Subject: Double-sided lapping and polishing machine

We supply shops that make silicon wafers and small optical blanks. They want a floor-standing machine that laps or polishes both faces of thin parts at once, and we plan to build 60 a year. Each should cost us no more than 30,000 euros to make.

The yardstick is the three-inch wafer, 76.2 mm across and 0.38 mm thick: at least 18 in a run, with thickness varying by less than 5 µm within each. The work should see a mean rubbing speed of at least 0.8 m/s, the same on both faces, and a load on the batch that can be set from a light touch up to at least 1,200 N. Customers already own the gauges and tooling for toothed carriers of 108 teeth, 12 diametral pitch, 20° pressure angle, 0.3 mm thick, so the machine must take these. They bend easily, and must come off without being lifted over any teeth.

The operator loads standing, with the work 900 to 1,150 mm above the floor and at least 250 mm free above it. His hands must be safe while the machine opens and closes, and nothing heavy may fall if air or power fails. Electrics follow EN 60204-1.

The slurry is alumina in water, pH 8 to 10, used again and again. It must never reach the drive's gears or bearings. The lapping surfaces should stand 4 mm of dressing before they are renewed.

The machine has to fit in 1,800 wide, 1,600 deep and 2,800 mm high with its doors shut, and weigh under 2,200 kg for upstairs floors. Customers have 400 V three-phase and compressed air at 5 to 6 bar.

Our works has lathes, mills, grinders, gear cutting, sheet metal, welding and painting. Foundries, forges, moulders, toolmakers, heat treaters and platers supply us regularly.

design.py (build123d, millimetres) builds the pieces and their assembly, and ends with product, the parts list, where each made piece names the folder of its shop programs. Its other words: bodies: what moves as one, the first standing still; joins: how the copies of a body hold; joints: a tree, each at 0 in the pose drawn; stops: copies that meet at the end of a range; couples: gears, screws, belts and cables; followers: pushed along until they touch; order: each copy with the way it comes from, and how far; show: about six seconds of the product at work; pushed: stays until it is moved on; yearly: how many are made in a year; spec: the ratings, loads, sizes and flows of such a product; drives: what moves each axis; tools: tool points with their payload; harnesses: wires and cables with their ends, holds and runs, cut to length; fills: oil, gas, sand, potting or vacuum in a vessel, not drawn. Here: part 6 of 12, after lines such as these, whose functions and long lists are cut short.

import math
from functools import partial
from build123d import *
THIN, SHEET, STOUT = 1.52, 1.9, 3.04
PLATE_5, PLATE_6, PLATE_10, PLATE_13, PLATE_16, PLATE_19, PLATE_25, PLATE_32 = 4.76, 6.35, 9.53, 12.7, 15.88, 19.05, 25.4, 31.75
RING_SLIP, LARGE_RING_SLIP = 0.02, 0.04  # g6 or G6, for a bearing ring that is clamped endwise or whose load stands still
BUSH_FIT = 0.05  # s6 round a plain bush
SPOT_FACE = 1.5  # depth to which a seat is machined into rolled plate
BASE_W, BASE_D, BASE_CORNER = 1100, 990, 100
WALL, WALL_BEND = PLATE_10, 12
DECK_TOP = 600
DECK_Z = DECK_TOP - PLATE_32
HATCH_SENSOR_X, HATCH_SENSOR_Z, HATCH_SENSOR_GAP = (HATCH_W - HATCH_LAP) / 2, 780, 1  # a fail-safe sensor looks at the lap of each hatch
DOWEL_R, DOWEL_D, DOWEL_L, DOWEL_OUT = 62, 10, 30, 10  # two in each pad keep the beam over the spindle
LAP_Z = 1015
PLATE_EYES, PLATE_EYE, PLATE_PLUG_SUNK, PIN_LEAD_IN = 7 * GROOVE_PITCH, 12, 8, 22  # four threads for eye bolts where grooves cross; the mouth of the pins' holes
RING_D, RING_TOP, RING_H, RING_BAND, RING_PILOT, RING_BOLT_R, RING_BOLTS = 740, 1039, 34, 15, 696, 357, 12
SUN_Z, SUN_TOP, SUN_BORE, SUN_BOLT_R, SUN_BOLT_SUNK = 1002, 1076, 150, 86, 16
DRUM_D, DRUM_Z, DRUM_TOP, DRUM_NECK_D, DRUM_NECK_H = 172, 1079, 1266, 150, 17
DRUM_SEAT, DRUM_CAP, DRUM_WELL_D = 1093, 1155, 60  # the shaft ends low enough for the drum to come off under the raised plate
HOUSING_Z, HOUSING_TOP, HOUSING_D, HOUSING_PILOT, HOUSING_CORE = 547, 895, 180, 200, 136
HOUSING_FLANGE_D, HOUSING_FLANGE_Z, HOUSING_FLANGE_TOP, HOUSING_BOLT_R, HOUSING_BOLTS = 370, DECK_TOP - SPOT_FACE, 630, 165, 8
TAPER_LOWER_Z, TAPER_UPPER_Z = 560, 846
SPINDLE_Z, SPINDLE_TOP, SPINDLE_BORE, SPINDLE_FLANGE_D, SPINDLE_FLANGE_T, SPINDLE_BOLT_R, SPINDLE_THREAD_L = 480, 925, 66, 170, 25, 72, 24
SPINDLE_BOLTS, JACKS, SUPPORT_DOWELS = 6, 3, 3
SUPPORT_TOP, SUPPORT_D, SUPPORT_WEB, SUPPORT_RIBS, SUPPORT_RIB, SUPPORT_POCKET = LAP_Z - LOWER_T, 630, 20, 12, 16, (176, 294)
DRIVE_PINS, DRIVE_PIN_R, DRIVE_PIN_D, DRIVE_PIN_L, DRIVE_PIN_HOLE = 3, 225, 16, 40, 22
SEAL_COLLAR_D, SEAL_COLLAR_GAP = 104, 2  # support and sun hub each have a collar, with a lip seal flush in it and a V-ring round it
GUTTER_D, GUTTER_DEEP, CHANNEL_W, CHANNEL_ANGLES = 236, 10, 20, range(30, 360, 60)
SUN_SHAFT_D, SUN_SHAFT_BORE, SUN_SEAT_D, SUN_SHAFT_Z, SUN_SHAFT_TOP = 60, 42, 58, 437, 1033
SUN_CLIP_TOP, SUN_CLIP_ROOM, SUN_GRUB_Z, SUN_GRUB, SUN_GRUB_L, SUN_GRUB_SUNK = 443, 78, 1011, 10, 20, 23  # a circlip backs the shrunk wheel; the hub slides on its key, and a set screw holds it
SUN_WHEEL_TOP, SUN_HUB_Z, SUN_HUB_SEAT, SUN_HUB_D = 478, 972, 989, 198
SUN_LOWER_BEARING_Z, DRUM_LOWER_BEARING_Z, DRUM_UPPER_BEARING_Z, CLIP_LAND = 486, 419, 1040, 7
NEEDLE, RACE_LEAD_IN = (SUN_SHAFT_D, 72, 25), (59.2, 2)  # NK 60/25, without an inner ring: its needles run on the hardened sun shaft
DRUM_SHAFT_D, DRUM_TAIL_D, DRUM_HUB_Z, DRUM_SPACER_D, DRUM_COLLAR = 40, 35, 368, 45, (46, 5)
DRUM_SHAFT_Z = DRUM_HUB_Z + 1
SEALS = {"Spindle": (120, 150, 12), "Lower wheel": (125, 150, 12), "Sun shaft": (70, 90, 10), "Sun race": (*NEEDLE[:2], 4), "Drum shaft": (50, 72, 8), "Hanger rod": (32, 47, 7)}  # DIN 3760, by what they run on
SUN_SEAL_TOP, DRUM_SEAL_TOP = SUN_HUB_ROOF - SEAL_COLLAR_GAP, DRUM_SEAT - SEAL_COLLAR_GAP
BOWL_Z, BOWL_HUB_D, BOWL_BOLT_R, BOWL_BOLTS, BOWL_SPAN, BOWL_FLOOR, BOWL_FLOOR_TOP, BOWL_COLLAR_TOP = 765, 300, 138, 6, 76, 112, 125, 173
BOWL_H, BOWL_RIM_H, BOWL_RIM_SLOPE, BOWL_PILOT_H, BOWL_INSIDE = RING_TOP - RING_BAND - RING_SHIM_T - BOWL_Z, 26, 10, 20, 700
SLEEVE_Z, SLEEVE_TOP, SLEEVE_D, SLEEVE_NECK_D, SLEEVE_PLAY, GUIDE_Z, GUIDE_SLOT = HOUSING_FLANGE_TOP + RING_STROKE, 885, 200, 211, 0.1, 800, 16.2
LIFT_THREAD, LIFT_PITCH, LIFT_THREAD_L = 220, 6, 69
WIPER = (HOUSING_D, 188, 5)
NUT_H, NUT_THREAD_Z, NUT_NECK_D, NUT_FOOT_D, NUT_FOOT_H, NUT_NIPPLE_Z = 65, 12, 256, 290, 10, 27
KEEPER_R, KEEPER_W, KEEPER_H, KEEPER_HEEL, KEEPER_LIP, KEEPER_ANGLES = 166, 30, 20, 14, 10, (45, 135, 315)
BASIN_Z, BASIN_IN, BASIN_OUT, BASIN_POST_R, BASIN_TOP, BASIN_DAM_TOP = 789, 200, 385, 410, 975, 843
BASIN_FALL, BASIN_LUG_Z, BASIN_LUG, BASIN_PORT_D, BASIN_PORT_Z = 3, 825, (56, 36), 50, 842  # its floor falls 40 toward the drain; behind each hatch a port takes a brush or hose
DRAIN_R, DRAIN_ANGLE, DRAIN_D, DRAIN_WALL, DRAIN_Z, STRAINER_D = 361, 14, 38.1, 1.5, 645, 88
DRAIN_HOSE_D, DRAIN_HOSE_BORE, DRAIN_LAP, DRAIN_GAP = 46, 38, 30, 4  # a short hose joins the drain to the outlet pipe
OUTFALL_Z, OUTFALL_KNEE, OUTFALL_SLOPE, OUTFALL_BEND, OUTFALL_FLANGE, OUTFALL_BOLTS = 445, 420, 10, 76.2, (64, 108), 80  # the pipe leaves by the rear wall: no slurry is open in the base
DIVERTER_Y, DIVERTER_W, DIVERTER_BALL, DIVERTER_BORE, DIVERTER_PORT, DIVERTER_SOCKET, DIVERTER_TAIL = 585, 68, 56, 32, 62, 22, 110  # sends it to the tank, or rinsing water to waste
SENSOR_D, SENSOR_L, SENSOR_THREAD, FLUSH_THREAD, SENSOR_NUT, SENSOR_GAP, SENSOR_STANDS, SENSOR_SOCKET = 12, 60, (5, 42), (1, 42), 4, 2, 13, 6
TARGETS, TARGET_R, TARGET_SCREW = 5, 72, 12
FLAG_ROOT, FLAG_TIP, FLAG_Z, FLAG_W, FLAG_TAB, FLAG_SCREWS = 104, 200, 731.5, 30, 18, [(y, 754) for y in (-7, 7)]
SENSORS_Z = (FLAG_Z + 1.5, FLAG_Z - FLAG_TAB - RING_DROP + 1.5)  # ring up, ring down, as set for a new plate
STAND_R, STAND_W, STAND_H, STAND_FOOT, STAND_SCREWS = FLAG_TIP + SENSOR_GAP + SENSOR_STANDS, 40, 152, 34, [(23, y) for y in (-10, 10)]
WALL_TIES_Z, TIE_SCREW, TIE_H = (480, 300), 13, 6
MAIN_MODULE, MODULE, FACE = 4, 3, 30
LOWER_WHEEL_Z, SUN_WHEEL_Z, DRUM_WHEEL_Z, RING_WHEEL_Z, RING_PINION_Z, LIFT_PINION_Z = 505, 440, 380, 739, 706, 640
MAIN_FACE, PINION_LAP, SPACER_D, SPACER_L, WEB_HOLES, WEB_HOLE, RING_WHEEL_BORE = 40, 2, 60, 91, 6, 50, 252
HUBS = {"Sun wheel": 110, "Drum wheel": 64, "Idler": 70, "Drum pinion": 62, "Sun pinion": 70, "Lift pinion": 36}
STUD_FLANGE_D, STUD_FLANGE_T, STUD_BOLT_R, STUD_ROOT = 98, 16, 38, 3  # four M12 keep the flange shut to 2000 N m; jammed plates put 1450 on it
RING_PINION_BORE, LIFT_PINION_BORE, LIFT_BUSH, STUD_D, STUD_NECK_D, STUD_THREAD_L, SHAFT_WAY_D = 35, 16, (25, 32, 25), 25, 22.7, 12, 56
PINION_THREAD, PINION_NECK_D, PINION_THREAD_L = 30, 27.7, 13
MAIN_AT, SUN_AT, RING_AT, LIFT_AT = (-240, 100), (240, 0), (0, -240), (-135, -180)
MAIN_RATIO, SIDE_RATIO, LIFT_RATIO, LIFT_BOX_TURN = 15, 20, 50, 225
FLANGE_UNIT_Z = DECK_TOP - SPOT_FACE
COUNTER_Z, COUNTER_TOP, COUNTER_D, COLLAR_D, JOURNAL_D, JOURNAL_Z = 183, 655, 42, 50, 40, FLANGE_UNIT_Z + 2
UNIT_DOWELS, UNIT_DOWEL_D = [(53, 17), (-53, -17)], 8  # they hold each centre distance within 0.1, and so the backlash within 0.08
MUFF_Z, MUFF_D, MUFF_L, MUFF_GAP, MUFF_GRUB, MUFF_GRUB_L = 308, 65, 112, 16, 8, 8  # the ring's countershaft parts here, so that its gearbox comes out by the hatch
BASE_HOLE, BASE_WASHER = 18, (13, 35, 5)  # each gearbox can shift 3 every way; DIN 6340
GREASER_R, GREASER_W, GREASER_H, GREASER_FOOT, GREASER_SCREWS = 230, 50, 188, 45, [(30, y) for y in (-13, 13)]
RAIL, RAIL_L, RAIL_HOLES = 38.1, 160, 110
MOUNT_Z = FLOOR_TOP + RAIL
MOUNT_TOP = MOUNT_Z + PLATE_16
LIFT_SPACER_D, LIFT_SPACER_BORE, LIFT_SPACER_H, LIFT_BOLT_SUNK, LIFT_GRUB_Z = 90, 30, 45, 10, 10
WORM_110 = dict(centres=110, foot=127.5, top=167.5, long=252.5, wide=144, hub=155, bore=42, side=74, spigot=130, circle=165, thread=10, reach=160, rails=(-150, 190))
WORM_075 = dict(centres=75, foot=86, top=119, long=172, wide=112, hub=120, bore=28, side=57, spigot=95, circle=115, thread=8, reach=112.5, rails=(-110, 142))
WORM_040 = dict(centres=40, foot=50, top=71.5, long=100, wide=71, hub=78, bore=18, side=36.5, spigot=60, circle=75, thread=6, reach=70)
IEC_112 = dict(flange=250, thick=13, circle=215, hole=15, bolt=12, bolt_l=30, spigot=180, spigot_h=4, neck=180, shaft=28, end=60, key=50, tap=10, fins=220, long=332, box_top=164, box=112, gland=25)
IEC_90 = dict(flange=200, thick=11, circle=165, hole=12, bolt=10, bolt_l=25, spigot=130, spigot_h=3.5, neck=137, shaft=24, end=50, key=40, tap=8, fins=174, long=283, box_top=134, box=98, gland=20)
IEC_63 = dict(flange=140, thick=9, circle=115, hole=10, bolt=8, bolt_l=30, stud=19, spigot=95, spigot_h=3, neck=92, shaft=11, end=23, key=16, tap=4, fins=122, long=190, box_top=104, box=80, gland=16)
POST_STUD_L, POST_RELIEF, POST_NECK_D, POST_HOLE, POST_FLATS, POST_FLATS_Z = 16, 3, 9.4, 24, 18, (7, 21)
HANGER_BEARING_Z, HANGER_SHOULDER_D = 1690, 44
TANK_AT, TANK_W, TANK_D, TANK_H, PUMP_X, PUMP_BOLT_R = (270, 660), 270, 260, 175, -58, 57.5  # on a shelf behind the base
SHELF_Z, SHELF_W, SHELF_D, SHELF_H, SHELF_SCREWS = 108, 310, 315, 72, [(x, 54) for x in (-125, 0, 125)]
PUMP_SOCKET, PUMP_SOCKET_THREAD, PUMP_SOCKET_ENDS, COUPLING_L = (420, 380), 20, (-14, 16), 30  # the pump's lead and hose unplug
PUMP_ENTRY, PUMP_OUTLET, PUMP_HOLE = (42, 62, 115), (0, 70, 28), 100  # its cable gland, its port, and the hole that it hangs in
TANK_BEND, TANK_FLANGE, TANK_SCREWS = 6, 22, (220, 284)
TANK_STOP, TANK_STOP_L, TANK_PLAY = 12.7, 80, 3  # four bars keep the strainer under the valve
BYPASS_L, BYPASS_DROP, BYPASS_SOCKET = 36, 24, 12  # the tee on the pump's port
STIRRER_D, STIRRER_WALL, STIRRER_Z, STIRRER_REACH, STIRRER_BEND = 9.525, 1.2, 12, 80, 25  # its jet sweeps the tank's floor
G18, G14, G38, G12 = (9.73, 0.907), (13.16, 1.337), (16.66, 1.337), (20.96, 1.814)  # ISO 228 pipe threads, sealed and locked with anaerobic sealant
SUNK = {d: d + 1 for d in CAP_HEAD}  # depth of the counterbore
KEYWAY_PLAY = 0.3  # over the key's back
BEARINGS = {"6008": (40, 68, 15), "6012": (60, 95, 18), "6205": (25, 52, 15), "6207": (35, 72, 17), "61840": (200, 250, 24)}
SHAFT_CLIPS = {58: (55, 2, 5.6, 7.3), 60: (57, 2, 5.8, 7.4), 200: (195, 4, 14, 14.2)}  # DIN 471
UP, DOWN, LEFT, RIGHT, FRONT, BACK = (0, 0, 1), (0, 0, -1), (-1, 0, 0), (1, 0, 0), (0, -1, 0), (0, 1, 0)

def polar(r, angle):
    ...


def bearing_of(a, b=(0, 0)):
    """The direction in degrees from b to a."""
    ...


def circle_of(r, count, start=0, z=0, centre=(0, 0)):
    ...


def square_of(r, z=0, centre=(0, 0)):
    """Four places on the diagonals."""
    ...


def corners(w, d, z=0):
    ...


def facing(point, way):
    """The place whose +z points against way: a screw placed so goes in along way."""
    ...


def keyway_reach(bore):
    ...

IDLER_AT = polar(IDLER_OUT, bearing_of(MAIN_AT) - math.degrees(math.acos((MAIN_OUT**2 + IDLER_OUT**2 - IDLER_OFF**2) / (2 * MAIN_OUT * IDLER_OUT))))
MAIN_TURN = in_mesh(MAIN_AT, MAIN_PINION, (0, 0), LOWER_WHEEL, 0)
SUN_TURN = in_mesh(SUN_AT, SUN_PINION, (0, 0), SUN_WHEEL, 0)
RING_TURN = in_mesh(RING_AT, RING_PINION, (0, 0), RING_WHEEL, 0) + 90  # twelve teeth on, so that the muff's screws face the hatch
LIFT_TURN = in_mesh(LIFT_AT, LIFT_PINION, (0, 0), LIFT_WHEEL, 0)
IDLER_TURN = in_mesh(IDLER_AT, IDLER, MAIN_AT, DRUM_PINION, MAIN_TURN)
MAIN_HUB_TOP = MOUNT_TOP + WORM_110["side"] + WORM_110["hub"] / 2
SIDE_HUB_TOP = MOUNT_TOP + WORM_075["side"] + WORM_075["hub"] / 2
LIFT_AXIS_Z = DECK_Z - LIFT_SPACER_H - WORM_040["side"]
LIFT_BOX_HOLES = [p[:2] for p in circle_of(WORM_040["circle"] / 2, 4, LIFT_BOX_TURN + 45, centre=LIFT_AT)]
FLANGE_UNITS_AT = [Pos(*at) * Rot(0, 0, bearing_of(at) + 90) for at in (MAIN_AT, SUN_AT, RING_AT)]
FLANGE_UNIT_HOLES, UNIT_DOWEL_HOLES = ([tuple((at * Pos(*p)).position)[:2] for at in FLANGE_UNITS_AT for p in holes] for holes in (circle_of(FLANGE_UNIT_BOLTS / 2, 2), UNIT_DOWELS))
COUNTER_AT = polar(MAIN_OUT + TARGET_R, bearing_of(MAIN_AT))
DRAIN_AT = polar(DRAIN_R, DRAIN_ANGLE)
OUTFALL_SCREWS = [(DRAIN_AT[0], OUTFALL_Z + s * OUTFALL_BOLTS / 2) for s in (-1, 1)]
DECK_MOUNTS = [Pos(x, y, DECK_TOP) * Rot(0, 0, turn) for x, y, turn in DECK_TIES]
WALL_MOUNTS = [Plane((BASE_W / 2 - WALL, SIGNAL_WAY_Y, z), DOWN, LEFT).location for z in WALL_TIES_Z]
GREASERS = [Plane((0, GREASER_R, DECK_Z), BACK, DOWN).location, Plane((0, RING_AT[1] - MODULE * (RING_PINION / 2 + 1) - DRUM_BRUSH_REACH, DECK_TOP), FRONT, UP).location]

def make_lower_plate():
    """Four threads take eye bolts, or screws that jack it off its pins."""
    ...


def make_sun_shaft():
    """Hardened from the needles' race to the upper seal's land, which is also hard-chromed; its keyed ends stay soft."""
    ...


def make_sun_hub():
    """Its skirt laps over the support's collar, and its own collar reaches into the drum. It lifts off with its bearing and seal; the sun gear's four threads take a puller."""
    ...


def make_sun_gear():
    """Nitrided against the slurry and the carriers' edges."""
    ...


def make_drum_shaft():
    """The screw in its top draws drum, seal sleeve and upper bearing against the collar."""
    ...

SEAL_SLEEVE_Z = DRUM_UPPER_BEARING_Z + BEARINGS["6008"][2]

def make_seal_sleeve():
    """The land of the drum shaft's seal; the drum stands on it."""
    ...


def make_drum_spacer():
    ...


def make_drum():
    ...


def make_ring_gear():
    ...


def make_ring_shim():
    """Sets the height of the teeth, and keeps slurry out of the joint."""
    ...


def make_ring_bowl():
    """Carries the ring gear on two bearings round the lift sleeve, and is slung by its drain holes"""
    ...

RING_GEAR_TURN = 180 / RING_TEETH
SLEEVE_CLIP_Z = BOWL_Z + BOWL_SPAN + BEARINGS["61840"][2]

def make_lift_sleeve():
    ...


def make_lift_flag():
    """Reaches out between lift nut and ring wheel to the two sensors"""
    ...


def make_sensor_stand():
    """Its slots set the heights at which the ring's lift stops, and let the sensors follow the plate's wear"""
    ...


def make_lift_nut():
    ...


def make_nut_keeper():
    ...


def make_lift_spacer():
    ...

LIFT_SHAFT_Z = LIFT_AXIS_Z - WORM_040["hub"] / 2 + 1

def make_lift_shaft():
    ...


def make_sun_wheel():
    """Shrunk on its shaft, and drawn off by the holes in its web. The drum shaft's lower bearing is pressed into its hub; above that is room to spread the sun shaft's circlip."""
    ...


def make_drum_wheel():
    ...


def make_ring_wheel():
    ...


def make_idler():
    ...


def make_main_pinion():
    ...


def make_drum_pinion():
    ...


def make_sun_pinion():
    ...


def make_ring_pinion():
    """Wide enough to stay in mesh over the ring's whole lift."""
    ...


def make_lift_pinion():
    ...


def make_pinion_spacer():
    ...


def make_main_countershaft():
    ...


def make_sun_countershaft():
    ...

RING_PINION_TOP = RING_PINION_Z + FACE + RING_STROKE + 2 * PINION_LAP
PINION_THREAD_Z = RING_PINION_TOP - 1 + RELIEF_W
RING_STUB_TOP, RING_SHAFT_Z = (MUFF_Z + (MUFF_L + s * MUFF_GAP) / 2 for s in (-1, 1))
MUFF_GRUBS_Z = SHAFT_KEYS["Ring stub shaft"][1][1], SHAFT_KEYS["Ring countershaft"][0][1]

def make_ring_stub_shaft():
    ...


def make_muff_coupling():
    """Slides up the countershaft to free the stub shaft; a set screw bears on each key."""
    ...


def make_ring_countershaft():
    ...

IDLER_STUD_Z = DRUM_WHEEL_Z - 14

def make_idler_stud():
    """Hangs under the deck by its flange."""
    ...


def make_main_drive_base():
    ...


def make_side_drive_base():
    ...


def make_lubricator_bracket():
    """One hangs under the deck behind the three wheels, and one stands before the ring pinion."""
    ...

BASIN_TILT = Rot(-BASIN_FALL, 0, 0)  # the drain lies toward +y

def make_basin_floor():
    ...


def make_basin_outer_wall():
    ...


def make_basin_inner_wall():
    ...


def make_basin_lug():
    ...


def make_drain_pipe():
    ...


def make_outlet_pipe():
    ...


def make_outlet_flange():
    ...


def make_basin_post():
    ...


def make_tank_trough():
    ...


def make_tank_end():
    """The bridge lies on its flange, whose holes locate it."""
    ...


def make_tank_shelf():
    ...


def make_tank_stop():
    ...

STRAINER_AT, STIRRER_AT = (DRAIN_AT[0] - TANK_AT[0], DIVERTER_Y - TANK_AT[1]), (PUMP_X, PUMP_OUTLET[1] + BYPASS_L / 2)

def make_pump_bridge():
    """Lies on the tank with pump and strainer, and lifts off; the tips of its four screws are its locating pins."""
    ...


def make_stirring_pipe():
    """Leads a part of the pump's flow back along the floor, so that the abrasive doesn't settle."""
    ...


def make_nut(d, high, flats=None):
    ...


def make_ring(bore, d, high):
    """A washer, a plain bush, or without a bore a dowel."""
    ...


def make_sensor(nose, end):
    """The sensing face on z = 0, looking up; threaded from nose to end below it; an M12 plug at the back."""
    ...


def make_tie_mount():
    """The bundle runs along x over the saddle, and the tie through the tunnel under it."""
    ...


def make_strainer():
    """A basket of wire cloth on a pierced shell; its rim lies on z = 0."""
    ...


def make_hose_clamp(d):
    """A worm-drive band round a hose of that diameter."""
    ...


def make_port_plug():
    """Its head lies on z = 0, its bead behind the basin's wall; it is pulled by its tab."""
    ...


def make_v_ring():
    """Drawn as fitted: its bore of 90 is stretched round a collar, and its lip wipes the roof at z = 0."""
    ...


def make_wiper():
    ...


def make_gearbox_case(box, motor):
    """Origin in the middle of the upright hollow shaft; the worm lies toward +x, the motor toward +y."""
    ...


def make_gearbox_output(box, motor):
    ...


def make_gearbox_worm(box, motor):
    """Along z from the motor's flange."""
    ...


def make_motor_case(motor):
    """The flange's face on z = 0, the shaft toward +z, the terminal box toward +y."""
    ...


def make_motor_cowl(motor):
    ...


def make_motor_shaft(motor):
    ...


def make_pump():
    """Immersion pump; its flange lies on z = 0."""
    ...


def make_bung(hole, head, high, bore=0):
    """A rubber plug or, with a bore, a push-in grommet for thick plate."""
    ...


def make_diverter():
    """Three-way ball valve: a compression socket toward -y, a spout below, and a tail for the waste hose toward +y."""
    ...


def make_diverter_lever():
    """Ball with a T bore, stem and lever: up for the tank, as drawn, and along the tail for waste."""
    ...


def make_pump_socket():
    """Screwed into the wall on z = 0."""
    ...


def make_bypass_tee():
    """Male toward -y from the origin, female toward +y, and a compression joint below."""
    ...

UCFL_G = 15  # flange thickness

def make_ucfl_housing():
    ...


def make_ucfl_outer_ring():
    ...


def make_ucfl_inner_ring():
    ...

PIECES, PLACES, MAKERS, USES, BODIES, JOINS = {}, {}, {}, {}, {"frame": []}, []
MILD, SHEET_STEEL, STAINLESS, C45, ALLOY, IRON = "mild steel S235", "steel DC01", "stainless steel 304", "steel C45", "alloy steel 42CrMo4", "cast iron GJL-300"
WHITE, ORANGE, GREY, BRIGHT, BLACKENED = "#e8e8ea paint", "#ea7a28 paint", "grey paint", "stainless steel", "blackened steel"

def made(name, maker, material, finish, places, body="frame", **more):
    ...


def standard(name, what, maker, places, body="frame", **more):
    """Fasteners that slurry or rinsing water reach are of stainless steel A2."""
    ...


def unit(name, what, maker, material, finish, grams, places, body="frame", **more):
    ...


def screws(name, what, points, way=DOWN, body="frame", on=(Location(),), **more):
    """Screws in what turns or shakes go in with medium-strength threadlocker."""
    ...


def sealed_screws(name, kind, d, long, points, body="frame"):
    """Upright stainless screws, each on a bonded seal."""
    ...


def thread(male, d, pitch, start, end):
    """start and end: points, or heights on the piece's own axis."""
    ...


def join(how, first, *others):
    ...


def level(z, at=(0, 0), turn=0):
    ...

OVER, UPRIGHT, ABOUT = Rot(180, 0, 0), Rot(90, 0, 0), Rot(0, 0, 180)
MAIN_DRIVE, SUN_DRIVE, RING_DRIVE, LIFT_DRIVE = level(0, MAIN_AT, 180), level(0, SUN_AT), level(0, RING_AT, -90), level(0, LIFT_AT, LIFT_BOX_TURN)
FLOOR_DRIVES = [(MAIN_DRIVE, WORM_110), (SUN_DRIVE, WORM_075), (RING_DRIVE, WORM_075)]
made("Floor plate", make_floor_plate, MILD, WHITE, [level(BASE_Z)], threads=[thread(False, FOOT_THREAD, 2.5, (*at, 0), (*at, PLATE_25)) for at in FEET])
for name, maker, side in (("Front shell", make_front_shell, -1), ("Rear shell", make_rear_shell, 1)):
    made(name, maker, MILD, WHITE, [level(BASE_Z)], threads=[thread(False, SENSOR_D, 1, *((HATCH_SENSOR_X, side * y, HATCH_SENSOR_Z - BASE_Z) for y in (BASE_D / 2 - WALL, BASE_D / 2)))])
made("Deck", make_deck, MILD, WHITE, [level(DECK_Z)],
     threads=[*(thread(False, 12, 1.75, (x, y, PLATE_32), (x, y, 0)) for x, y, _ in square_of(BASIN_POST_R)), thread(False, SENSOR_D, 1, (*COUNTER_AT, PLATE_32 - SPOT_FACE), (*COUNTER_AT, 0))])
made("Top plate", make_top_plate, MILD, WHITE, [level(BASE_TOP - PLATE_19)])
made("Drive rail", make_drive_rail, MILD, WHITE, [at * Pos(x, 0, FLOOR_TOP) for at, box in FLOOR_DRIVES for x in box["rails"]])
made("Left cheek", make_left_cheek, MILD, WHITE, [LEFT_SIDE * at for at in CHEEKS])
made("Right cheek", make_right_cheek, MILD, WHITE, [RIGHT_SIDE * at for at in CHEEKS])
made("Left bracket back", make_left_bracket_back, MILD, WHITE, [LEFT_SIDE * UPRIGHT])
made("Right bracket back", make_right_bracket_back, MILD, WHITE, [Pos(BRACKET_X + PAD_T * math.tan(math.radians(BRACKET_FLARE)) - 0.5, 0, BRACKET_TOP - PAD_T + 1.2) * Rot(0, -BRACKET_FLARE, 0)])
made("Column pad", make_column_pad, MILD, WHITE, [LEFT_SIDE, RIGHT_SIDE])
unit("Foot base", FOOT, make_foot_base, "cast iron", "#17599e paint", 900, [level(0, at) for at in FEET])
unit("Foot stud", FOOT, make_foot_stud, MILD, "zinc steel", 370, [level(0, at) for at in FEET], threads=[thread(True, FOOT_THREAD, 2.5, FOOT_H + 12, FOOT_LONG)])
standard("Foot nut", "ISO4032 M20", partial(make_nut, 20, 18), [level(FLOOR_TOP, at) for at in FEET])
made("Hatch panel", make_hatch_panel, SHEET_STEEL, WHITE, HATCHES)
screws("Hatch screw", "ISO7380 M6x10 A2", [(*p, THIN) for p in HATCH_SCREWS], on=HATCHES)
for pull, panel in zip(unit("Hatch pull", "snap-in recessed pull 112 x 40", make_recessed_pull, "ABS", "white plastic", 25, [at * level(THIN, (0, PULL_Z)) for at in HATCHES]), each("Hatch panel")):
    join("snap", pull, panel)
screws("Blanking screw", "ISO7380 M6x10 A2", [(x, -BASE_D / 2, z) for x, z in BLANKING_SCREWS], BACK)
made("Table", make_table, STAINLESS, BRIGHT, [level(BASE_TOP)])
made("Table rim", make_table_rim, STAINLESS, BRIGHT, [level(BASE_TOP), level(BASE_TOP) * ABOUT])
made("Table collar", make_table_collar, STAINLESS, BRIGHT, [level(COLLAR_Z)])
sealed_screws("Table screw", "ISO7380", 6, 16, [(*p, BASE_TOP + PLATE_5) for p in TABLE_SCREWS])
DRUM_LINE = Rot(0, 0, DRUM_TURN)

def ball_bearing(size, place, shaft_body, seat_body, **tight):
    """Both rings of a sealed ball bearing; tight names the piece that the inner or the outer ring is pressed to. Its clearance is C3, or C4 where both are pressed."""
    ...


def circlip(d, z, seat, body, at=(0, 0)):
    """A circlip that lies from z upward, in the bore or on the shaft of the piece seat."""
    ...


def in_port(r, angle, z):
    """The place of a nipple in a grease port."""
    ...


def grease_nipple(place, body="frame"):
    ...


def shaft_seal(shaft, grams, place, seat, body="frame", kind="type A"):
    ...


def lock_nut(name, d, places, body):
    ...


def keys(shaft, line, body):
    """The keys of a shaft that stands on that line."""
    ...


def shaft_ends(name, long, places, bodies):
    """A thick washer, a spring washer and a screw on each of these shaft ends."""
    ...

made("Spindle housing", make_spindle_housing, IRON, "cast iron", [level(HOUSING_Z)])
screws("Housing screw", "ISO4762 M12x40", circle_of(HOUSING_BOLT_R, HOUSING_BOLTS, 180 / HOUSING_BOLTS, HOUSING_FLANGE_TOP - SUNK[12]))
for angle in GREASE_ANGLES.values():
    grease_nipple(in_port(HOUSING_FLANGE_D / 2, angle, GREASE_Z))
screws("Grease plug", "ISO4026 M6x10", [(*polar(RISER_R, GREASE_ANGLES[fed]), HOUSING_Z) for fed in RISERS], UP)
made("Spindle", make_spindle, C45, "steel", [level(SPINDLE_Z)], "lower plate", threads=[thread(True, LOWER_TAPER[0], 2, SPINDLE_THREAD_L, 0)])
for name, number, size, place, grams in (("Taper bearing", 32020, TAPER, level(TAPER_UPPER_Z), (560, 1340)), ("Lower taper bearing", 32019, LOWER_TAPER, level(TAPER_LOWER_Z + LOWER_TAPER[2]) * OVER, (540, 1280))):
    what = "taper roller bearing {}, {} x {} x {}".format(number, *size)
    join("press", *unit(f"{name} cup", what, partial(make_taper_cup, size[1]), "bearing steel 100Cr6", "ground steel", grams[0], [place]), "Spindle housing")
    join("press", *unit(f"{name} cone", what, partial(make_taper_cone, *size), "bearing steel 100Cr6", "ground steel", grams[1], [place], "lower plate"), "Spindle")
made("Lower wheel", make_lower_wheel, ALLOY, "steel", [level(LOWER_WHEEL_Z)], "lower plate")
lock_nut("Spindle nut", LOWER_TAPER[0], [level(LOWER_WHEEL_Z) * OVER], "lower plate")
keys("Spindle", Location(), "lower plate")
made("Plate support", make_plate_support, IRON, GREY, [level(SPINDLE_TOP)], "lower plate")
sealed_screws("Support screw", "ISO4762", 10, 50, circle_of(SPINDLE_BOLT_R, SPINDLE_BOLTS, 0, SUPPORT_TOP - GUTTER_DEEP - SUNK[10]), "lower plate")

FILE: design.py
standard("Support dowel", f"ISO2338 {DOWEL_D}x{DOWEL_L}", partial(make_ring, 0, DOWEL_D, DOWEL_L),
         [Pos(p) for p in circle_of(SPINDLE_BOLT_R, SUPPORT_DOWELS, 90, SPINDLE_TOP + DOWEL_OUT - DOWEL_L)], "lower plate")
join("press", "Support dowel", "Spindle")
sealed_screws("Jack cover", "ISO4762", 10, 20, circle_of(SPINDLE_BOLT_R, JACKS, 180 / SPINDLE_BOLTS, SUPPORT_TOP - GUTTER_DEEP), "lower plate")
standard("Drive pin", f"ISO2338 {DRIVE_PIN_D}x{DRIVE_PIN_L} A2", partial(make_ring, 0, DRIVE_PIN_D, DRIVE_PIN_L),
         [Pos(p) for p in circle_of(DRIVE_PIN_R, DRIVE_PINS, 0, SUPPORT_TOP - DRIVE_PIN_L / 2)], "lower plate")
join("press", "Drive pin", "Plate support")
made("Lower plate", make_lower_plate, "ductile iron GJS-600", "cast iron", [level(SUPPORT_TOP)], "lower plate")
join("rests", "Lower plate", "Plate support")
screws("Plate plug", f"ISO4026 M{PLATE_EYE}x16 A2", corners(PLATE_EYES, PLATE_EYES, LAP_Z - PLATE_PLUG_SUNK), body="lower plate")  # keep the grit out of the lifting threads

made("Sun shaft", make_sun_shaft, C45, "steel", [level(SUN_SHAFT_Z)], "sun")
made("Sun wheel", make_sun_wheel, ALLOY, "steel", [level(SUN_WHEEL_Z)], "sun")
join("press", "Sun wheel", "Sun shaft")  # shrunk: 25 MPa keep the seat shut under 300 N m of tilt, and the drum shaft puts 50 on it
made("Sun hub", make_sun_hub, STAINLESS, BRIGHT, [level(SUN_HUB_Z)], "sun")
made("Sun gear", make_sun_gear, ALLOY, "#55565a steel", [level(SUN_Z)], "sun")
screws("Sun gear screw", "ISO4762 M8x70 A2", square_of(SUN_BOLT_R, SUN_TOP - SUN_BOLT_SUNK), body="sun")
keys("Sun shaft", Location(), "sun")
circlip(SUN_SEAT_D, SUN_CLIP_TOP - SHAFT_CLIPS[SUN_SEAT_D][1], "Sun shaft", "sun")
screws("Sun hub screw", f"ISO4026 M{SUN_GRUB}x{SUN_GRUB_L} A2", [(keyway_reach(SUN_SEAT_D) - KEYWAY_PLAY + SUN_GRUB_L, 0, SUN_GRUB_Z)], LEFT, "sun")
ball_bearing("6012", level(SPINDLE_TOP - BEARINGS["6012"][2]), "sun", "lower plate", inner="Sun shaft")  # locates the shaft; the plate support clamps its outer ring
circlip(SUN_SHAFT_D, SPINDLE_TOP - BEARINGS["6012"][2] - SHAFT_CLIPS[SUN_SHAFT_D][1], "Sun shaft", "sun")
unit("Needle bearing", "needle roller bearing NK 60/25, {} x {} x {}, without inner ring".format(*NEEDLE), partial(make_ring, NEEDLE[0] + RING_SLIP, *NEEDLE[1:]), "bearing steel 100Cr6", "ground steel", 185,
     [level(SUN_LOWER_BEARING_Z)], "lower plate")  # packed with grease; the shaft floats in it
join("press", "Needle bearing", "Spindle")
made("Drum shaft", make_drum_shaft, C45, "steel", [level(DRUM_SHAFT_Z) * DRUM_LINE], "drum")
made("Drum wheel", make_drum_wheel, ALLOY, "steel", [level(DRUM_WHEEL_Z) * DRUM_LINE], "drum")
made("Drum", make_drum, C45, "chrome", [level(DRUM_Z) * DRUM_LINE], "drum")
keys("Drum shaft", DRUM_LINE, "drum")
ball_bearing("6008", level(DRUM_UPPER_BEARING_Z), "drum", "sun", outer="Sun hub")  # locates the shaft
circlip(BEARINGS["6008"][1], DRUM_UPPER_BEARING_Z + BEARINGS["6008"][2], "Sun hub", "sun")
made("Seal sleeve", make_seal_sleeve, "stainless steel 420", "ground steel", [level(SEAL_SLEEVE_Z)], "drum")
# Both rings turn under the gear's force, so both are tight. The thread in the shaft's end draws them in together; the 6008's end play takes the 0.04 by which the two shafts grow apart.
ball_bearing("6207", level(DRUM_LOWER_BEARING_Z), "drum", "sun", inner="Drum shaft", outer="Sun wheel")
made("Drum spacer", make_drum_spacer, C45, BLACKENED, [level(DRUM_WHEEL_Z + FACE)], "drum")
unit("Drum plug", f"rubber hole plug {DRUM_WELL_D}, flat head", partial(make_bung, DRUM_WELL_D, DRUM_WELL_D + 8, 2), "rubber", "black rubber", 60, [level(DRUM_TOP)], "drum")  # keeps slurry off the screw
join("press", "Drum plug", "Drum")
shaft_ends("End screw", 30, [level(DRUM_HUB_Z) * OVER, level(DRUM_CAP)], "drum")

shaft_seal("Spindle", 120, level(HOUSING_TOP) * OVER, "Spindle housing")  # both lips look outward: they keep grit out, and let spent grease pass
shaft_seal("Lower wheel", 110, level(TAPER_LOWER_Z - SEALS["Lower wheel"][2]), "Spindle housing")
shaft_seal("Sun race", 8, level(SUN_LOWER_BEARING_Z - 1) * OVER, "Spindle", "lower plate", "type G")  # keeps the needles' grease in
# In the wet centre a V-ring shuts each labyrinth. Behind it, in grease, a seal lies flush with its collar and looks up toward the slurry: there is no well.
for shaft, grams, top, seat, body in (("Sun shaft", 55, SUN_SEAL_TOP, "Plate support", "lower plate"), ("Drum shaft", 32, DRUM_SEAL_TOP, "Sun hub", "sun")):
    shaft_seal(shaft, grams, level(top) * OVER, seat, body, "type A, stainless spring")
    join("press", *unit("V-ring", "V-ring V-100 A, axial lip seal for 98 to 105, nbr", make_v_ring, "rubber NBR", "black rubber", 17, [level(top + SEAL_COLLAR_GAP)], body), seat)

# ---------------------------------------------------------------- ring gear, ring lift and basin
made("Lift sleeve", make_lift_sleeve, C45, BLACKENED, [level(SLEEVE_Z)], "ring lift", threads=[thread(True, LIFT_THREAD, LIFT_PITCH, 0, LIFT_THREAD_L)])
unit("Sleeve wiper", "metal-cased wiper ring {} x {} x {}, nbr".format(*WIPER), make_wiper, "rubber NBR", "black rubber", 30, [level(SLEEVE_TOP - WIPER[2])], "ring lift")
join("press", "Sleeve wiper", "Lift sleeve")
made("Lift nut", make_lift_nut, "bronze CuSn12", "bronze", [level(HOUSING_FLANGE_TOP)], "lift nut", threads=[thread(False, LIFT_THREAD, LIFT_PITCH, NUT_THREAD_Z, NUT_H)])
grease_nipple(in_port(NUT_NECK_D / 2, -90, HOUSING_FLANGE_TOP + NUT_NIPPLE_Z), "lift nut")
KEEPERS = [level(HOUSING_FLANGE_TOP, polar(KEEPER_R, a), a) for a in KEEPER_ANGLES]
made("Nut keeper", make_nut_keeper, C45, BLACKENED, KEEPERS)
screws("Keeper screw", "ISO4762 M8x35", [(0, 0, 20)], on=KEEPERS)
screws("Guide screw", "ISO4762 M10x20", [(HOUSING_D / 2 - 2, 0, GUIDE_Z)], LEFT, on=[Location(), ABOUT])
made("Ring bowl", make_ring_bowl, IRON, "light grey paint", [level(BOWL_Z)], "ring")
made("Ring wheel", make_ring_wheel, ALLOY, "steel", [level(RING_WHEEL_Z)], "ring")
screws("Ring wheel screw", "ISO4762 M8x30", circle_of(BOWL_BOLT_R, BOWL_BOLTS, 0, RING_WHEEL_Z + SUNK[8]), UP, "ring")
made("Ring shim", make_ring_shim, "phenolic laminate", "#9a5a38 plastic", [level(BOWL_Z + BOWL_H, turn=RING_GEAR_TURN)], "ring")
made("Ring gear", make_ring_gear, ALLOY, "steel", [level(RING_TOP - RING_H, turn=RING_GEAR_TURN)], "ring")
screws("Ring gear screw", "ISO4762 M6x25 A2", circle_of(RING_BOLT_R, RING_BOLTS, RING_GEAR_TURN, RING_TOP - SUNK[6]), body="ring")
for z in (BOWL_Z, BOWL_Z + BOWL_SPAN):
    ball_bearing("61840", level(z), "ring lift", "ring", outer="Ring bowl")
circlip(SLEEVE_D, SLEEVE_CLIP_Z, "Lift sleeve", "ring lift")

FLAG, STAND = ABOUT * Pos(FLAG_ROOT, 0, FLAG_Z), ABOUT * Pos(STAND_R, 0, DECK_TOP)
made("Lift flag", make_lift_flag, SHEET_STEEL, "zinc steel", [FLAG], "ring lift")
screws("Flag screw", "ISO7380 M5x10", [(STOUT, y, z - FLAG_Z) for y, z in FLAG_SCREWS], LEFT, "ring lift", [FLAG])
made("Sensor stand", make_sensor_stand, SHEET_STEEL, "zinc steel", [STAND])
screws("Stand screw", "ISO4762 M6x16", [(*p, STOUT) for p in STAND_SCREWS], on=[STAND])
RING_SENSORS = [facing((-FLAG_TIP - SENSOR_GAP, 0, z), LEFT) for z in SENSORS_Z]
MAIN_PINION_TOP = LOWER_WHEEL_Z + MAIN_FACE + PINION_LAP
for name, places in (("Ring sensor", RING_SENSORS), ("Revolution sensor", [level(MAIN_PINION_TOP + TARGET_SCREW + SENSOR_GAP, COUNTER_AT) * OVER])):
    unit(name, "inductive sensor M12 x 60, non-flush, 4 mm, PNP 24 V, M12 plug", partial(make_sensor, *SENSOR_THREAD), "brass", "nickel", 28, places, threads=[thread(True, SENSOR_D, 1, *(-z for z in SENSOR_THREAD))])
HATCH_SENSORS = [facing((HATCH_SENSOR_X, side * (BASE_D / 2 - HATCH_SENSOR_GAP), HATCH_SENSOR_Z), (0, -side, 0)) for side in (-1, 1)]
unit("Hatch interlock sensor", "fail-safe inductive sensor M12 x 60, flush, 2 mm, PL d, two safety outputs, 24 V, M12 plug", partial(make_sensor, *FLUSH_THREAD), "brass", "nickel", 29, HATCH_SENSORS,
     threads=[thread(True, SENSOR_D, 1, *(-z for z in FLUSH_THREAD))])
unit("Sensor nut", "sensor nut M12 x 1, 17 x 4", partial(make_nut, SENSOR_D, SENSOR_NUT, 17), "brass", "nickel", 4.6,
     [*(at * level(z) for z in (-SENSOR_STANDS, -SENSOR_STANDS - STOUT - SENSOR_NUT) for at in RING_SENSORS), level(DECK_TOP - SPOT_FACE, COUNTER_AT),
      *(at * level(HATCH_SENSOR_GAP - WALL - SENSOR_NUT) for at in HATCH_SENSORS)], threads=[thread(False, SENSOR_D, 1, 0, SENSOR_NUT)])
unit("Tie mount", "cable tie mount for a screw M4", make_tie_mount, "PA6", "white plastic", 1, DECK_MOUNTS + WALL_MOUNTS)
screws("Tie mount screw", "ISO7380 M4x8", [(0, TIE_SCREW, 2)], on=PLACES["Tie mount"])

BASIN = level(BASIN_Z, turn=DRAIN_ANGLE - 90)
made("Basin floor", make_basin_floor, STAINLESS, BRIGHT, [BASIN * BASIN_TILT])
made("Basin outer wall", make_basin_outer_wall, STAINLESS, BRIGHT, [BASIN])
made("Basin inner wall", make_basin_inner_wall, STAINLESS, BRIGHT, [BASIN])
made("Basin lug", make_basin_lug, STAINLESS, BRIGHT, [level(BASIN_LUG_Z, turn=bearing_of(p)) for p in square_of(BASIN_POST_R)])
made("Drain pipe", make_drain_pipe, STAINLESS, BRIGHT, [level(DRAIN_Z, DRAIN_AT)])
join("weld", "Basin floor", "Basin outer wall", "Basin inner wall", "Drain pipe")  # TIG, tight
join("weld", "Basin lug", "Basin outer wall")
unit("Basin plug", f"EPDM blanking grommet {BASIN_PORT_D} with pull tab", make_port_plug, "rubber EPDM", "black rubber", 30, [BASIN * facing((s * BASIN_OUT, 0, BASIN_PORT_Z - BASIN_Z), (-s, 0, 0)) for s in (-1, 1)])
join("press", "Basin plug", "Basin outer wall")
POST_STUD = [thread(True, 12, 1.75, -POST_RELIEF, -POST_STUD_L)]
made("Basin post", make_basin_post, STAINLESS, BRIGHT, [Pos(p) for p in square_of(BASIN_POST_R, DECK_TOP)], threads=POST_STUD)
screws("Basin screw", "ISO4762 M10x20 A2", square_of(BASIN_POST_R, BASIN_LUG_Z + PLATE_5))

DIVERTER, DIVERTER_AT = "three-way ball valve for 38.1 tube, T bore 32, stainless, with lever and hose tail", Pos(DRAIN_AT[0], DIVERTER_Y, OUTFALL_Z)
DRAIN_HOSE_L = 2 * DRAIN_LAP + DRAIN_GAP
made("Outlet pipe", make_outlet_pipe, STAINLESS, BRIGHT, [level(OUTFALL_Z, DRAIN_AT)])
made("Outlet flange", make_outlet_flange, STAINLESS, BRIGHT, [Pos(DRAIN_AT[0], BASE_D / 2 - WALL, OUTFALL_Z) * UPRIGHT])
join("weld", "Outlet flange", "Outlet pipe")
screws("Outlet screw", "ISO4762 M8x20 A2", [(x, BASE_D / 2, z) for x, z in OUTFALL_SCREWS], FRONT)
unit("Drain hose", f"silicone hose {DRAIN_HOSE_D} x {DRAIN_HOSE_BORE}, {DRAIN_HOSE_L} long", partial(make_ring, DRAIN_HOSE_BORE, DRAIN_HOSE_D, DRAIN_HOSE_L), "silicone", "#cfcfcd rubber", 40,
     [level(DRAIN_Z + DRAIN_LAP - DRAIN_HOSE_L, DRAIN_AT)])
unit("Hose clamp", "worm-drive hose clamp 32 to 50, DIN 3017, stainless", partial(make_hose_clamp, DRAIN_HOSE_D), STAINLESS, BRIGHT, 21,
     [level(z, DRAIN_AT, -90) for z in (DRAIN_Z + DRAIN_LAP / 2, DRAIN_Z - DRAIN_GAP - DRAIN_LAP / 2)])
join("press", "Drain hose", "Drain pipe", "Outlet pipe")
join("clamp", "Hose clamp", "Drain hose")
unit("Diverter valve", DIVERTER, make_diverter, STAINLESS, BRIGHT, 1900, [DIVERTER_AT])
unit("Diverter lever", DIVERTER, make_diverter_lever, STAINLESS, "#4a4a4a plastic", 450, [DIVERTER_AT], "diverter")
join("crimp", "Outlet pipe", "Diverter valve")  # a compression joint

SHELF, TANK = Pos(TANK_AT[0], BASE_D / 2, SHELF_Z), level(SHELF_Z + PLATE_6, TANK_AT)
PUMP = TANK * Pos(PUMP_X, 0, TANK_H + PLATE_6)
made("Tank shelf", make_tank_shelf, MILD, WHITE, [SHELF])
screws("Shelf screw", "ISO7380 M8x16 A2", [(x, PLATE_6, z) for x, z in SHELF_SCREWS], FRONT, on=[SHELF])
made("Tank trough", make_tank_trough, STAINLESS, BRIGHT, [TANK])
made("Tank end", make_tank_end, STAINLESS, BRIGHT, [TANK * turn * Pos(0, SHEET - TANK_D / 2) * UPRIGHT for turn in (Location(), ABOUT)])
made("Pump bridge", make_pump_bridge, STAINLESS, BRIGHT, [TANK * level(TANK_H)])
screws("Bridge screw", "ISO4762 M6x16 A2", corners(*TANK_SCREWS, TANK_H + PLATE_6), on=[TANK])
join("weld", "Tank end", "Tank trough")  # TIG, tight
join("rests", "Tank trough", "Tank shelf")
join("rests", "Pump bridge", "Tank end")
made("Tank stop", make_tank_stop, MILD, WHITE, [TANK * Rot(0, 0, 90 * k) * Pos((wide + TANK_STOP) / 2 + TANK_PLAY, 0) for k, wide in enumerate(2 * (TANK_W, TANK_D))])
join("weld", "Tank stop", "Tank shelf")
unit("Pump socket", "panel socket M12 power, S-coded, 3 + PE, 630 V 12 A, IP67, thread M20 x 1.5", make_pump_socket, "brass", "nickel", 35, [facing((PUMP_SOCKET[0], BASE_D / 2, PUMP_SOCKET[1]), FRONT)],
     threads=[thread(True, PUMP_SOCKET_THREAD, 1.5, 0, PUMP_SOCKET_ENDS[0])])

unit("Slurry pump", "immersion pump 40 L/min, 170 deep, 120 W, 400 V", make_pump, STAINLESS, GREY, 4600, [PUMP], threads=[thread(False, *G12, PUMP_OUTLET, Vector(PUMP_OUTLET) + 14 * Vector(FRONT))])
screws("Pump screw", "ISO4762 M6x16 A2", square_of(PUMP_BOLT_R, 8), on=[PUMP])
unit("Strainer", f"strainer basket {STRAINER_D} x 70, stainless, 100 mesh", make_strainer, STAINLESS, BRIGHT, 110, [TANK * level(TANK_H + PLATE_6, STRAINER_AT)])  # keeps chips of broken work from the pump
join("rests", "Strainer", "Pump bridge")
BYPASS = PUMP * Pos(PUMP_OUTLET)
unit("Bypass tee", "run tee G1/2 with a compression branch for 3/8 tube, stainless", make_bypass_tee, STAINLESS, BRIGHT, 130, [BYPASS],
     threads=[thread(True, *G12, (0, 0, 0), (0, -11, 0)), thread(False, *G12, (0, BYPASS_L, 0), (0, BYPASS_L - 11, 0))])
made("Stirring pipe", make_stirring_pipe, STAINLESS, BRIGHT, [TANK * level(STIRRER_Z, STIRRER_AT, 180)])
join("crimp", "Stirring pipe", "Bypass tee")  # a compression joint: the nut swages its ferrule onto the tube

# ---------------------------------------------------------------- drives
COUNTERSHAFTS = {"main countershaft": level(0, MAIN_AT, MAIN_TURN), "sun countershaft": level(0, SUN_AT, SUN_TURN), "ring countershaft": level(0, RING_AT, RING_TURN), "lift shaft": level(0, LIFT_AT, LIFT_TURN)}
MAIN_LINE, SUN_LINE, RING_LINE, LIFT_LINE = COUNTERSHAFTS.values()
MOTOR_AT, COARSE = {}, {4: 0.7, 6: 1, 8: 1.25, 10: 1.5, 12: 1.75}


def gear_motor(name, shaft, at, z, box, box_name, box_grams, motor, motor_name, motor_grams, roll=0):
    """A worm gearbox with its motor, whose hollow shaft turns with the body shaft."""
    case, rotor = at * level(z), f"{name.lower()} motor"
    flange = MOTOR_AT[name] = case * Pos(box["centres"], box["reach"]) * UPRIGHT * Rot(0, 0, roll)
    key_line = flange * Rot(0, 0, 20)
    m, tap, bolt, bolts = box["thread"], motor["tap"], motor["bolt"], square_of(motor["circle"] / 2, -motor["thick"])
    holes = [thread(False, m, COARSE[m], (x, y, s * box["side"]), (x, y, s * (box["side"] - 1.7 * m))) for s in (-1, 1) for x, y, _ in square_of(box["circle"] / 2)]
    holes += [thread(False, bolt, COARSE[bolt], (box["centres"] + x, box["reach"], y), (box["centres"] + x, box["reach"] - 1.5 * bolt, y)) for x, y, _ in bolts]
    unit(f"{name} gearbox", box_name, partial(make_gearbox_case, box, motor), "aluminium", "blue paint", box_grams[0], [case], threads=holes)
    unit(f"{name} gearbox output", box_name, partial(make_gearbox_output, box, motor), "cast iron", "steel", box_grams[1], [COUNTERSHAFTS[shaft] * level(z)], shaft)
    unit(f"{name} gearbox worm", box_name, partial(make_gearbox_worm, box, motor), C45, "steel", box_grams[2], [key_line * Rot(0, 0, 90)], rotor)
    unit(f"{name} motor", motor_name, partial(make_motor_case, motor), "aluminium", GREY, motor_grams[0], [flange])
    unit(f"{name} motor cowl", motor_name, partial(make_motor_cowl, motor), "mild steel", "black paint", motor_grams[1], [flange])
    unit(f"{name} motor shaft", motor_name, partial(make_motor_shaft, motor), C45, "steel", motor_grams[2], [key_line], rotor, threads=[thread(False, tap, COARSE[tap], motor["end"], motor["end"] - 2 * tap)])
    if "stud" in motor:  # its fins leave no room for a bolt of full length
        screws(f"{name} motor stud", f"ISO4026 M{bolt}x{motor['bolt_l']}", square_of(motor["circle"] / 2, -motor["stud"]), UP, on=[flange])
        standard(f"{name} motor nut", f"ISO4032 M{bolt}", partial(make_nut, bolt, 0.85 * bolt), [flange * Pos(p) * Rot(0, 0, bearing_of(p) + 30) * OVER for p in bolts])
    else:
        screws(f"{name} motor bolt", f"ISO4017 M{bolt}x{motor['bolt_l']}", bolts, UP, on=[flange])


SIDE_UNIT = (WORM_075, f"worm gearbox 075, ratio {SIDE_RATIO}, bore 28, motor 90 B5, 210 N m", (4450, 2300, 930), IEC_90, "IEC induction motor 90L B5, 1.5 kW, 1420 rpm, 230/400 V", (13200, 450, 1350))
gear_motor("Main", "main countershaft", MAIN_DRIVE, MOUNT_TOP + WORM_110["side"], WORM_110, f"worm gearbox 110, ratio {MAIN_RATIO}, bore 42, motor 112 B5, 650 N m", (18800, 7400, 1800),
           IEC_112, "IEC induction motor 112M B5, 4 kW, 1440 rpm, 400 V", (24640, 840, 2520))
gear_motor("Sun", "sun countershaft", SUN_DRIVE, MOUNT_TOP + WORM_075["side"], *SIDE_UNIT)
gear_motor("Ring", "ring countershaft", RING_DRIVE, MOUNT_TOP + WORM_075["side"], *SIDE_UNIT)
gear_motor("Lift", "lift shaft", LIFT_DRIVE, LIFT_AXIS_Z, WORM_040, f"worm gearbox 040, ratio {LIFT_RATIO}, bore 18, motor 63 B5, 40 N m", (1700, 480, 120),
           IEC_63, "IEC induction motor 63 B5, 0.18 kW, 1350 rpm, 230/400 V", (3784, 129, 387), roll=-90)

made("Main drive base", make_main_drive_base, MILD, GREY, [MAIN_DRIVE * level(MOUNT_Z)])
made("Side drive base", make_side_drive_base, MILD, GREY, [at * level(MOUNT_Z) for at in (SUN_DRIVE, RING_DRIVE)])
for name, (at, box) in zip(("Main", "Sun", "Ring"), FLOOR_DRIVES):
    screws(f"{name} gearbox screw", "ISO4762 M10x30" if box is WORM_110 else "ISO4762 M8x25", square_of(box["circle"] / 2, MOUNT_Z), UP, on=[at])
    seats = [at * Pos(x, s * RAIL_HOLES / 2, MOUNT_TOP) for x in box["rails"] for s in (-1, 1)]
    unit("Base washer", "hardened clamping washer DIN 6340 for M12, {} x {} x {}".format(*BASE_WASHER), partial(make_ring, *BASE_WASHER), C45, BLACKENED, 33, seats)
    screws("Base screw", "ISO4762 M12x40", [(0, 0, BASE_WASHER[2])], on=seats)

made("Main countershaft", make_main_countershaft, C45, "steel", [MAIN_LINE * level(COUNTER_Z)], "main countershaft")
made("Drum pinion", make_drum_pinion, ALLOY, "steel", [MAIN_LINE * level(MAIN_HUB_TOP)], "main countershaft")
made("Main pinion", make_main_pinion, ALLOY, "steel", [MAIN_LINE * level(LOWER_WHEEL_Z - PINION_LAP)], "main countershaft")
screws("Target screw", f"ISO4762 M{TARGET_SCREW}x16", circle_of(TARGET_R, TARGETS, 0, MAIN_PINION_TOP), body="main countershaft", on=[MAIN_LINE])
made("Sun countershaft", make_sun_countershaft, C45, "steel", [SUN_LINE * level(COUNTER_Z)], "sun countershaft")
made("Sun pinion", make_sun_pinion, ALLOY, "steel", [SUN_LINE * level(SIDE_HUB_TOP + SPACER_L)], "sun countershaft")
made("Pinion spacer", make_pinion_spacer, MILD, BLACKENED, [MAIN_LINE * level(DRUM_WHEEL_Z + FACE + PINION_LAP), SUN_LINE * level(SIDE_HUB_TOP)], ["main countershaft", "sun countershaft"])
made("Ring countershaft", make_ring_countershaft, C45, "steel", [RING_LINE * level(RING_SHAFT_Z)], "ring countershaft",
     threads=[thread(True, PINION_THREAD, 1.5, PINION_THREAD_Z - RING_SHAFT_Z, PINION_THREAD_Z + PINION_THREAD_L - RING_SHAFT_Z)])
made("Ring stub shaft", make_ring_stub_shaft, C45, "steel", [RING_LINE * level(COUNTER_Z)], "ring countershaft")
made("Muff coupling", make_muff_coupling, C45, BLACKENED, [RING_LINE * level(MUFF_Z)], "ring countershaft")
screws("Muff screw", f"ISO4026 M{MUFF_GRUB}x{MUFF_GRUB_L} A2", [(keyway_reach(COUNTER_D) - KEYWAY_PLAY + MUFF_GRUB_L, 0, z) for z in MUFF_GRUBS_Z], LEFT, "ring countershaft", [RING_LINE])
keys("Ring stub shaft", RING_LINE, "ring countershaft")
made("Ring pinion", make_ring_pinion, ALLOY, "steel", [RING_LINE * level(RING_PINION_Z)], "ring countershaft")
lock_nut("Pinion nut", PINION_THREAD, [RING_LINE * level(RING_PINION_TOP)], "ring countershaft")
made("Lift shaft", make_lift_shaft, C45, "steel", [LIFT_LINE * level(LIFT_SHAFT_Z)], "lift shaft")
made("Lift pinion", make_lift_pinion, ALLOY, "steel", [LIFT_LINE * level(LIFT_PINION_Z)], "lift shaft")
HUB_ENDS = [at * level(MOUNT_TOP + box["side"] - box["hub"] / 2) * OVER for at, box in FLOOR_DRIVES]
HUB_FASTENINGS = shaft_ends("Hub screw", 25, HUB_ENDS, list(COUNTERSHAFTS))
for shaft, line in COUNTERSHAFTS.items():
    keys(shaft.capitalize(), line, shaft)

FLANGE_UNIT, FLANGE_UNITS = "oval flanged bearing unit UCFL208, shaft 40, bolts 144 apart", [at * level(FLANGE_UNIT_Z) for at in FLANGE_UNITS_AT]
unit("Flange bearing", FLANGE_UNIT, make_ucfl_housing, "cast iron", "green paint", 980, FLANGE_UNITS)
unit("Flange bearing ring", FLANGE_UNIT, make_ucfl_outer_ring, "bearing steel 100Cr6 with rubber seals", "ground steel", 341, FLANGE_UNITS)
for insert, shaft in zip(unit("Flange bearing insert", FLANGE_UNIT, make_ucfl_inner_ring, "bearing steel 100Cr6", "ground steel", 279, FLANGE_UNITS, list(COUNTERSHAFTS)), COUNTERSHAFTS):
    join("press", insert, shaft.capitalize())  # a light fit, locked by the insert's own two set screws
screws("Flange bearing bolt", "ISO4017 M14x40", [(*p, FLANGE_UNIT_Z + UCFL_G) for p in FLANGE_UNIT_HOLES])
standard("Flange bearing dowel", f"ISO2338 {UNIT_DOWEL_D}x{DOWEL_L}", partial(make_ring, 0, UNIT_DOWEL_D, DOWEL_L), [level(FLANGE_UNIT_Z + DOWEL_OUT - DOWEL_L, p) for p in UNIT_DOWEL_HOLES])
join("press", "Flange bearing dowel", "Deck")

made("Idler", make_idler, ALLOY, "steel", [level(DRUM_WHEEL_Z, IDLER_AT, IDLER_TURN)], "idler")
made("Idler stud", make_idler_stud, C45, "steel", [level(IDLER_STUD_Z, IDLER_AT)], threads=[thread(True, STUD_D, 1.5, STUD_THREAD_L, 0)])
screws("Idler stud screw", "ISO4762 M12x45", circle_of(STUD_BOLT_R, 4, 0, DECK_TOP, IDLER_AT))
for z in (DRUM_WHEEL_Z, DRUM_WHEEL_Z + FACE / 2):
    ball_bearing("6205", level(z, IDLER_AT), "frame", "idler", outer="Idler")
circlip(BEARINGS["6205"][1], DRUM_WHEEL_Z - 2, "Idler", "idler", IDLER_AT)
lock_nut("Bearing nut", STUD_D, [level(DRUM_WHEEL_Z, IDLER_AT) * OVER, level(HANGER_BEARING_Z) * OVER], ["frame", "lift"])

made("Lift spacer", make_lift_spacer, MILD, BLACKENED, [LIFT_DRIVE * level(DECK_Z - LIFT_SPACER_H)])
screws("Lift gearbox screw", "ISO4762 M6x75", [(*p, DECK_TOP - LIFT_BOLT_SUNK) for p in LIFT_BOX_HOLES])
unit("Lift shaft bush", "sintered bronze bush {} x {} x {}".format(*LIFT_BUSH), partial(make_ring, LIFT_BUSH[0], LIFT_BUSH[1] + BUSH_FIT, LIFT_BUSH[2]), "sintered bronze", "bronze", 52, [level(DECK_TOP - LIFT_BUSH[2], LIFT_AT)])
join("press", "Lift shaft bush", "Deck")
LIFT_SHAFT_END = [level(LIFT_SHAFT_Z - 1, LIFT_AT) * OVER]
unit("Lift shaft washer", "thick washer M6, 20 x 4", partial(make_ring, 6.4, 20, 4), MILD, "zinc steel", 9, LIFT_SHAFT_END, "lift shaft")
screws("Lift shaft screw", "ISO4762 M6x16", [(0, 0, 4)], body="lift shaft", on=LIFT_SHAFT_END)
screws("Lift pinion screw", "ISO4026 M6x10", [(HUBS["Lift pinion"] / 2, 0, 0)], LEFT, "lift shaft", [level(LIFT_PINION_Z + LIFT_GRUB_Z, LIFT_AT, bearing_of(LIFT_AT))])

made("Lubricator bracket", make_lubricator_bracket, MILD, "zinc steel", GREASERS)
screws("Lubricator bracket screw", "ISO4762 M6x16", [(*p, PLATE_5) for p in GREASER_SCREWS], on=GREASERS)
GREASE_BRUSHES = []
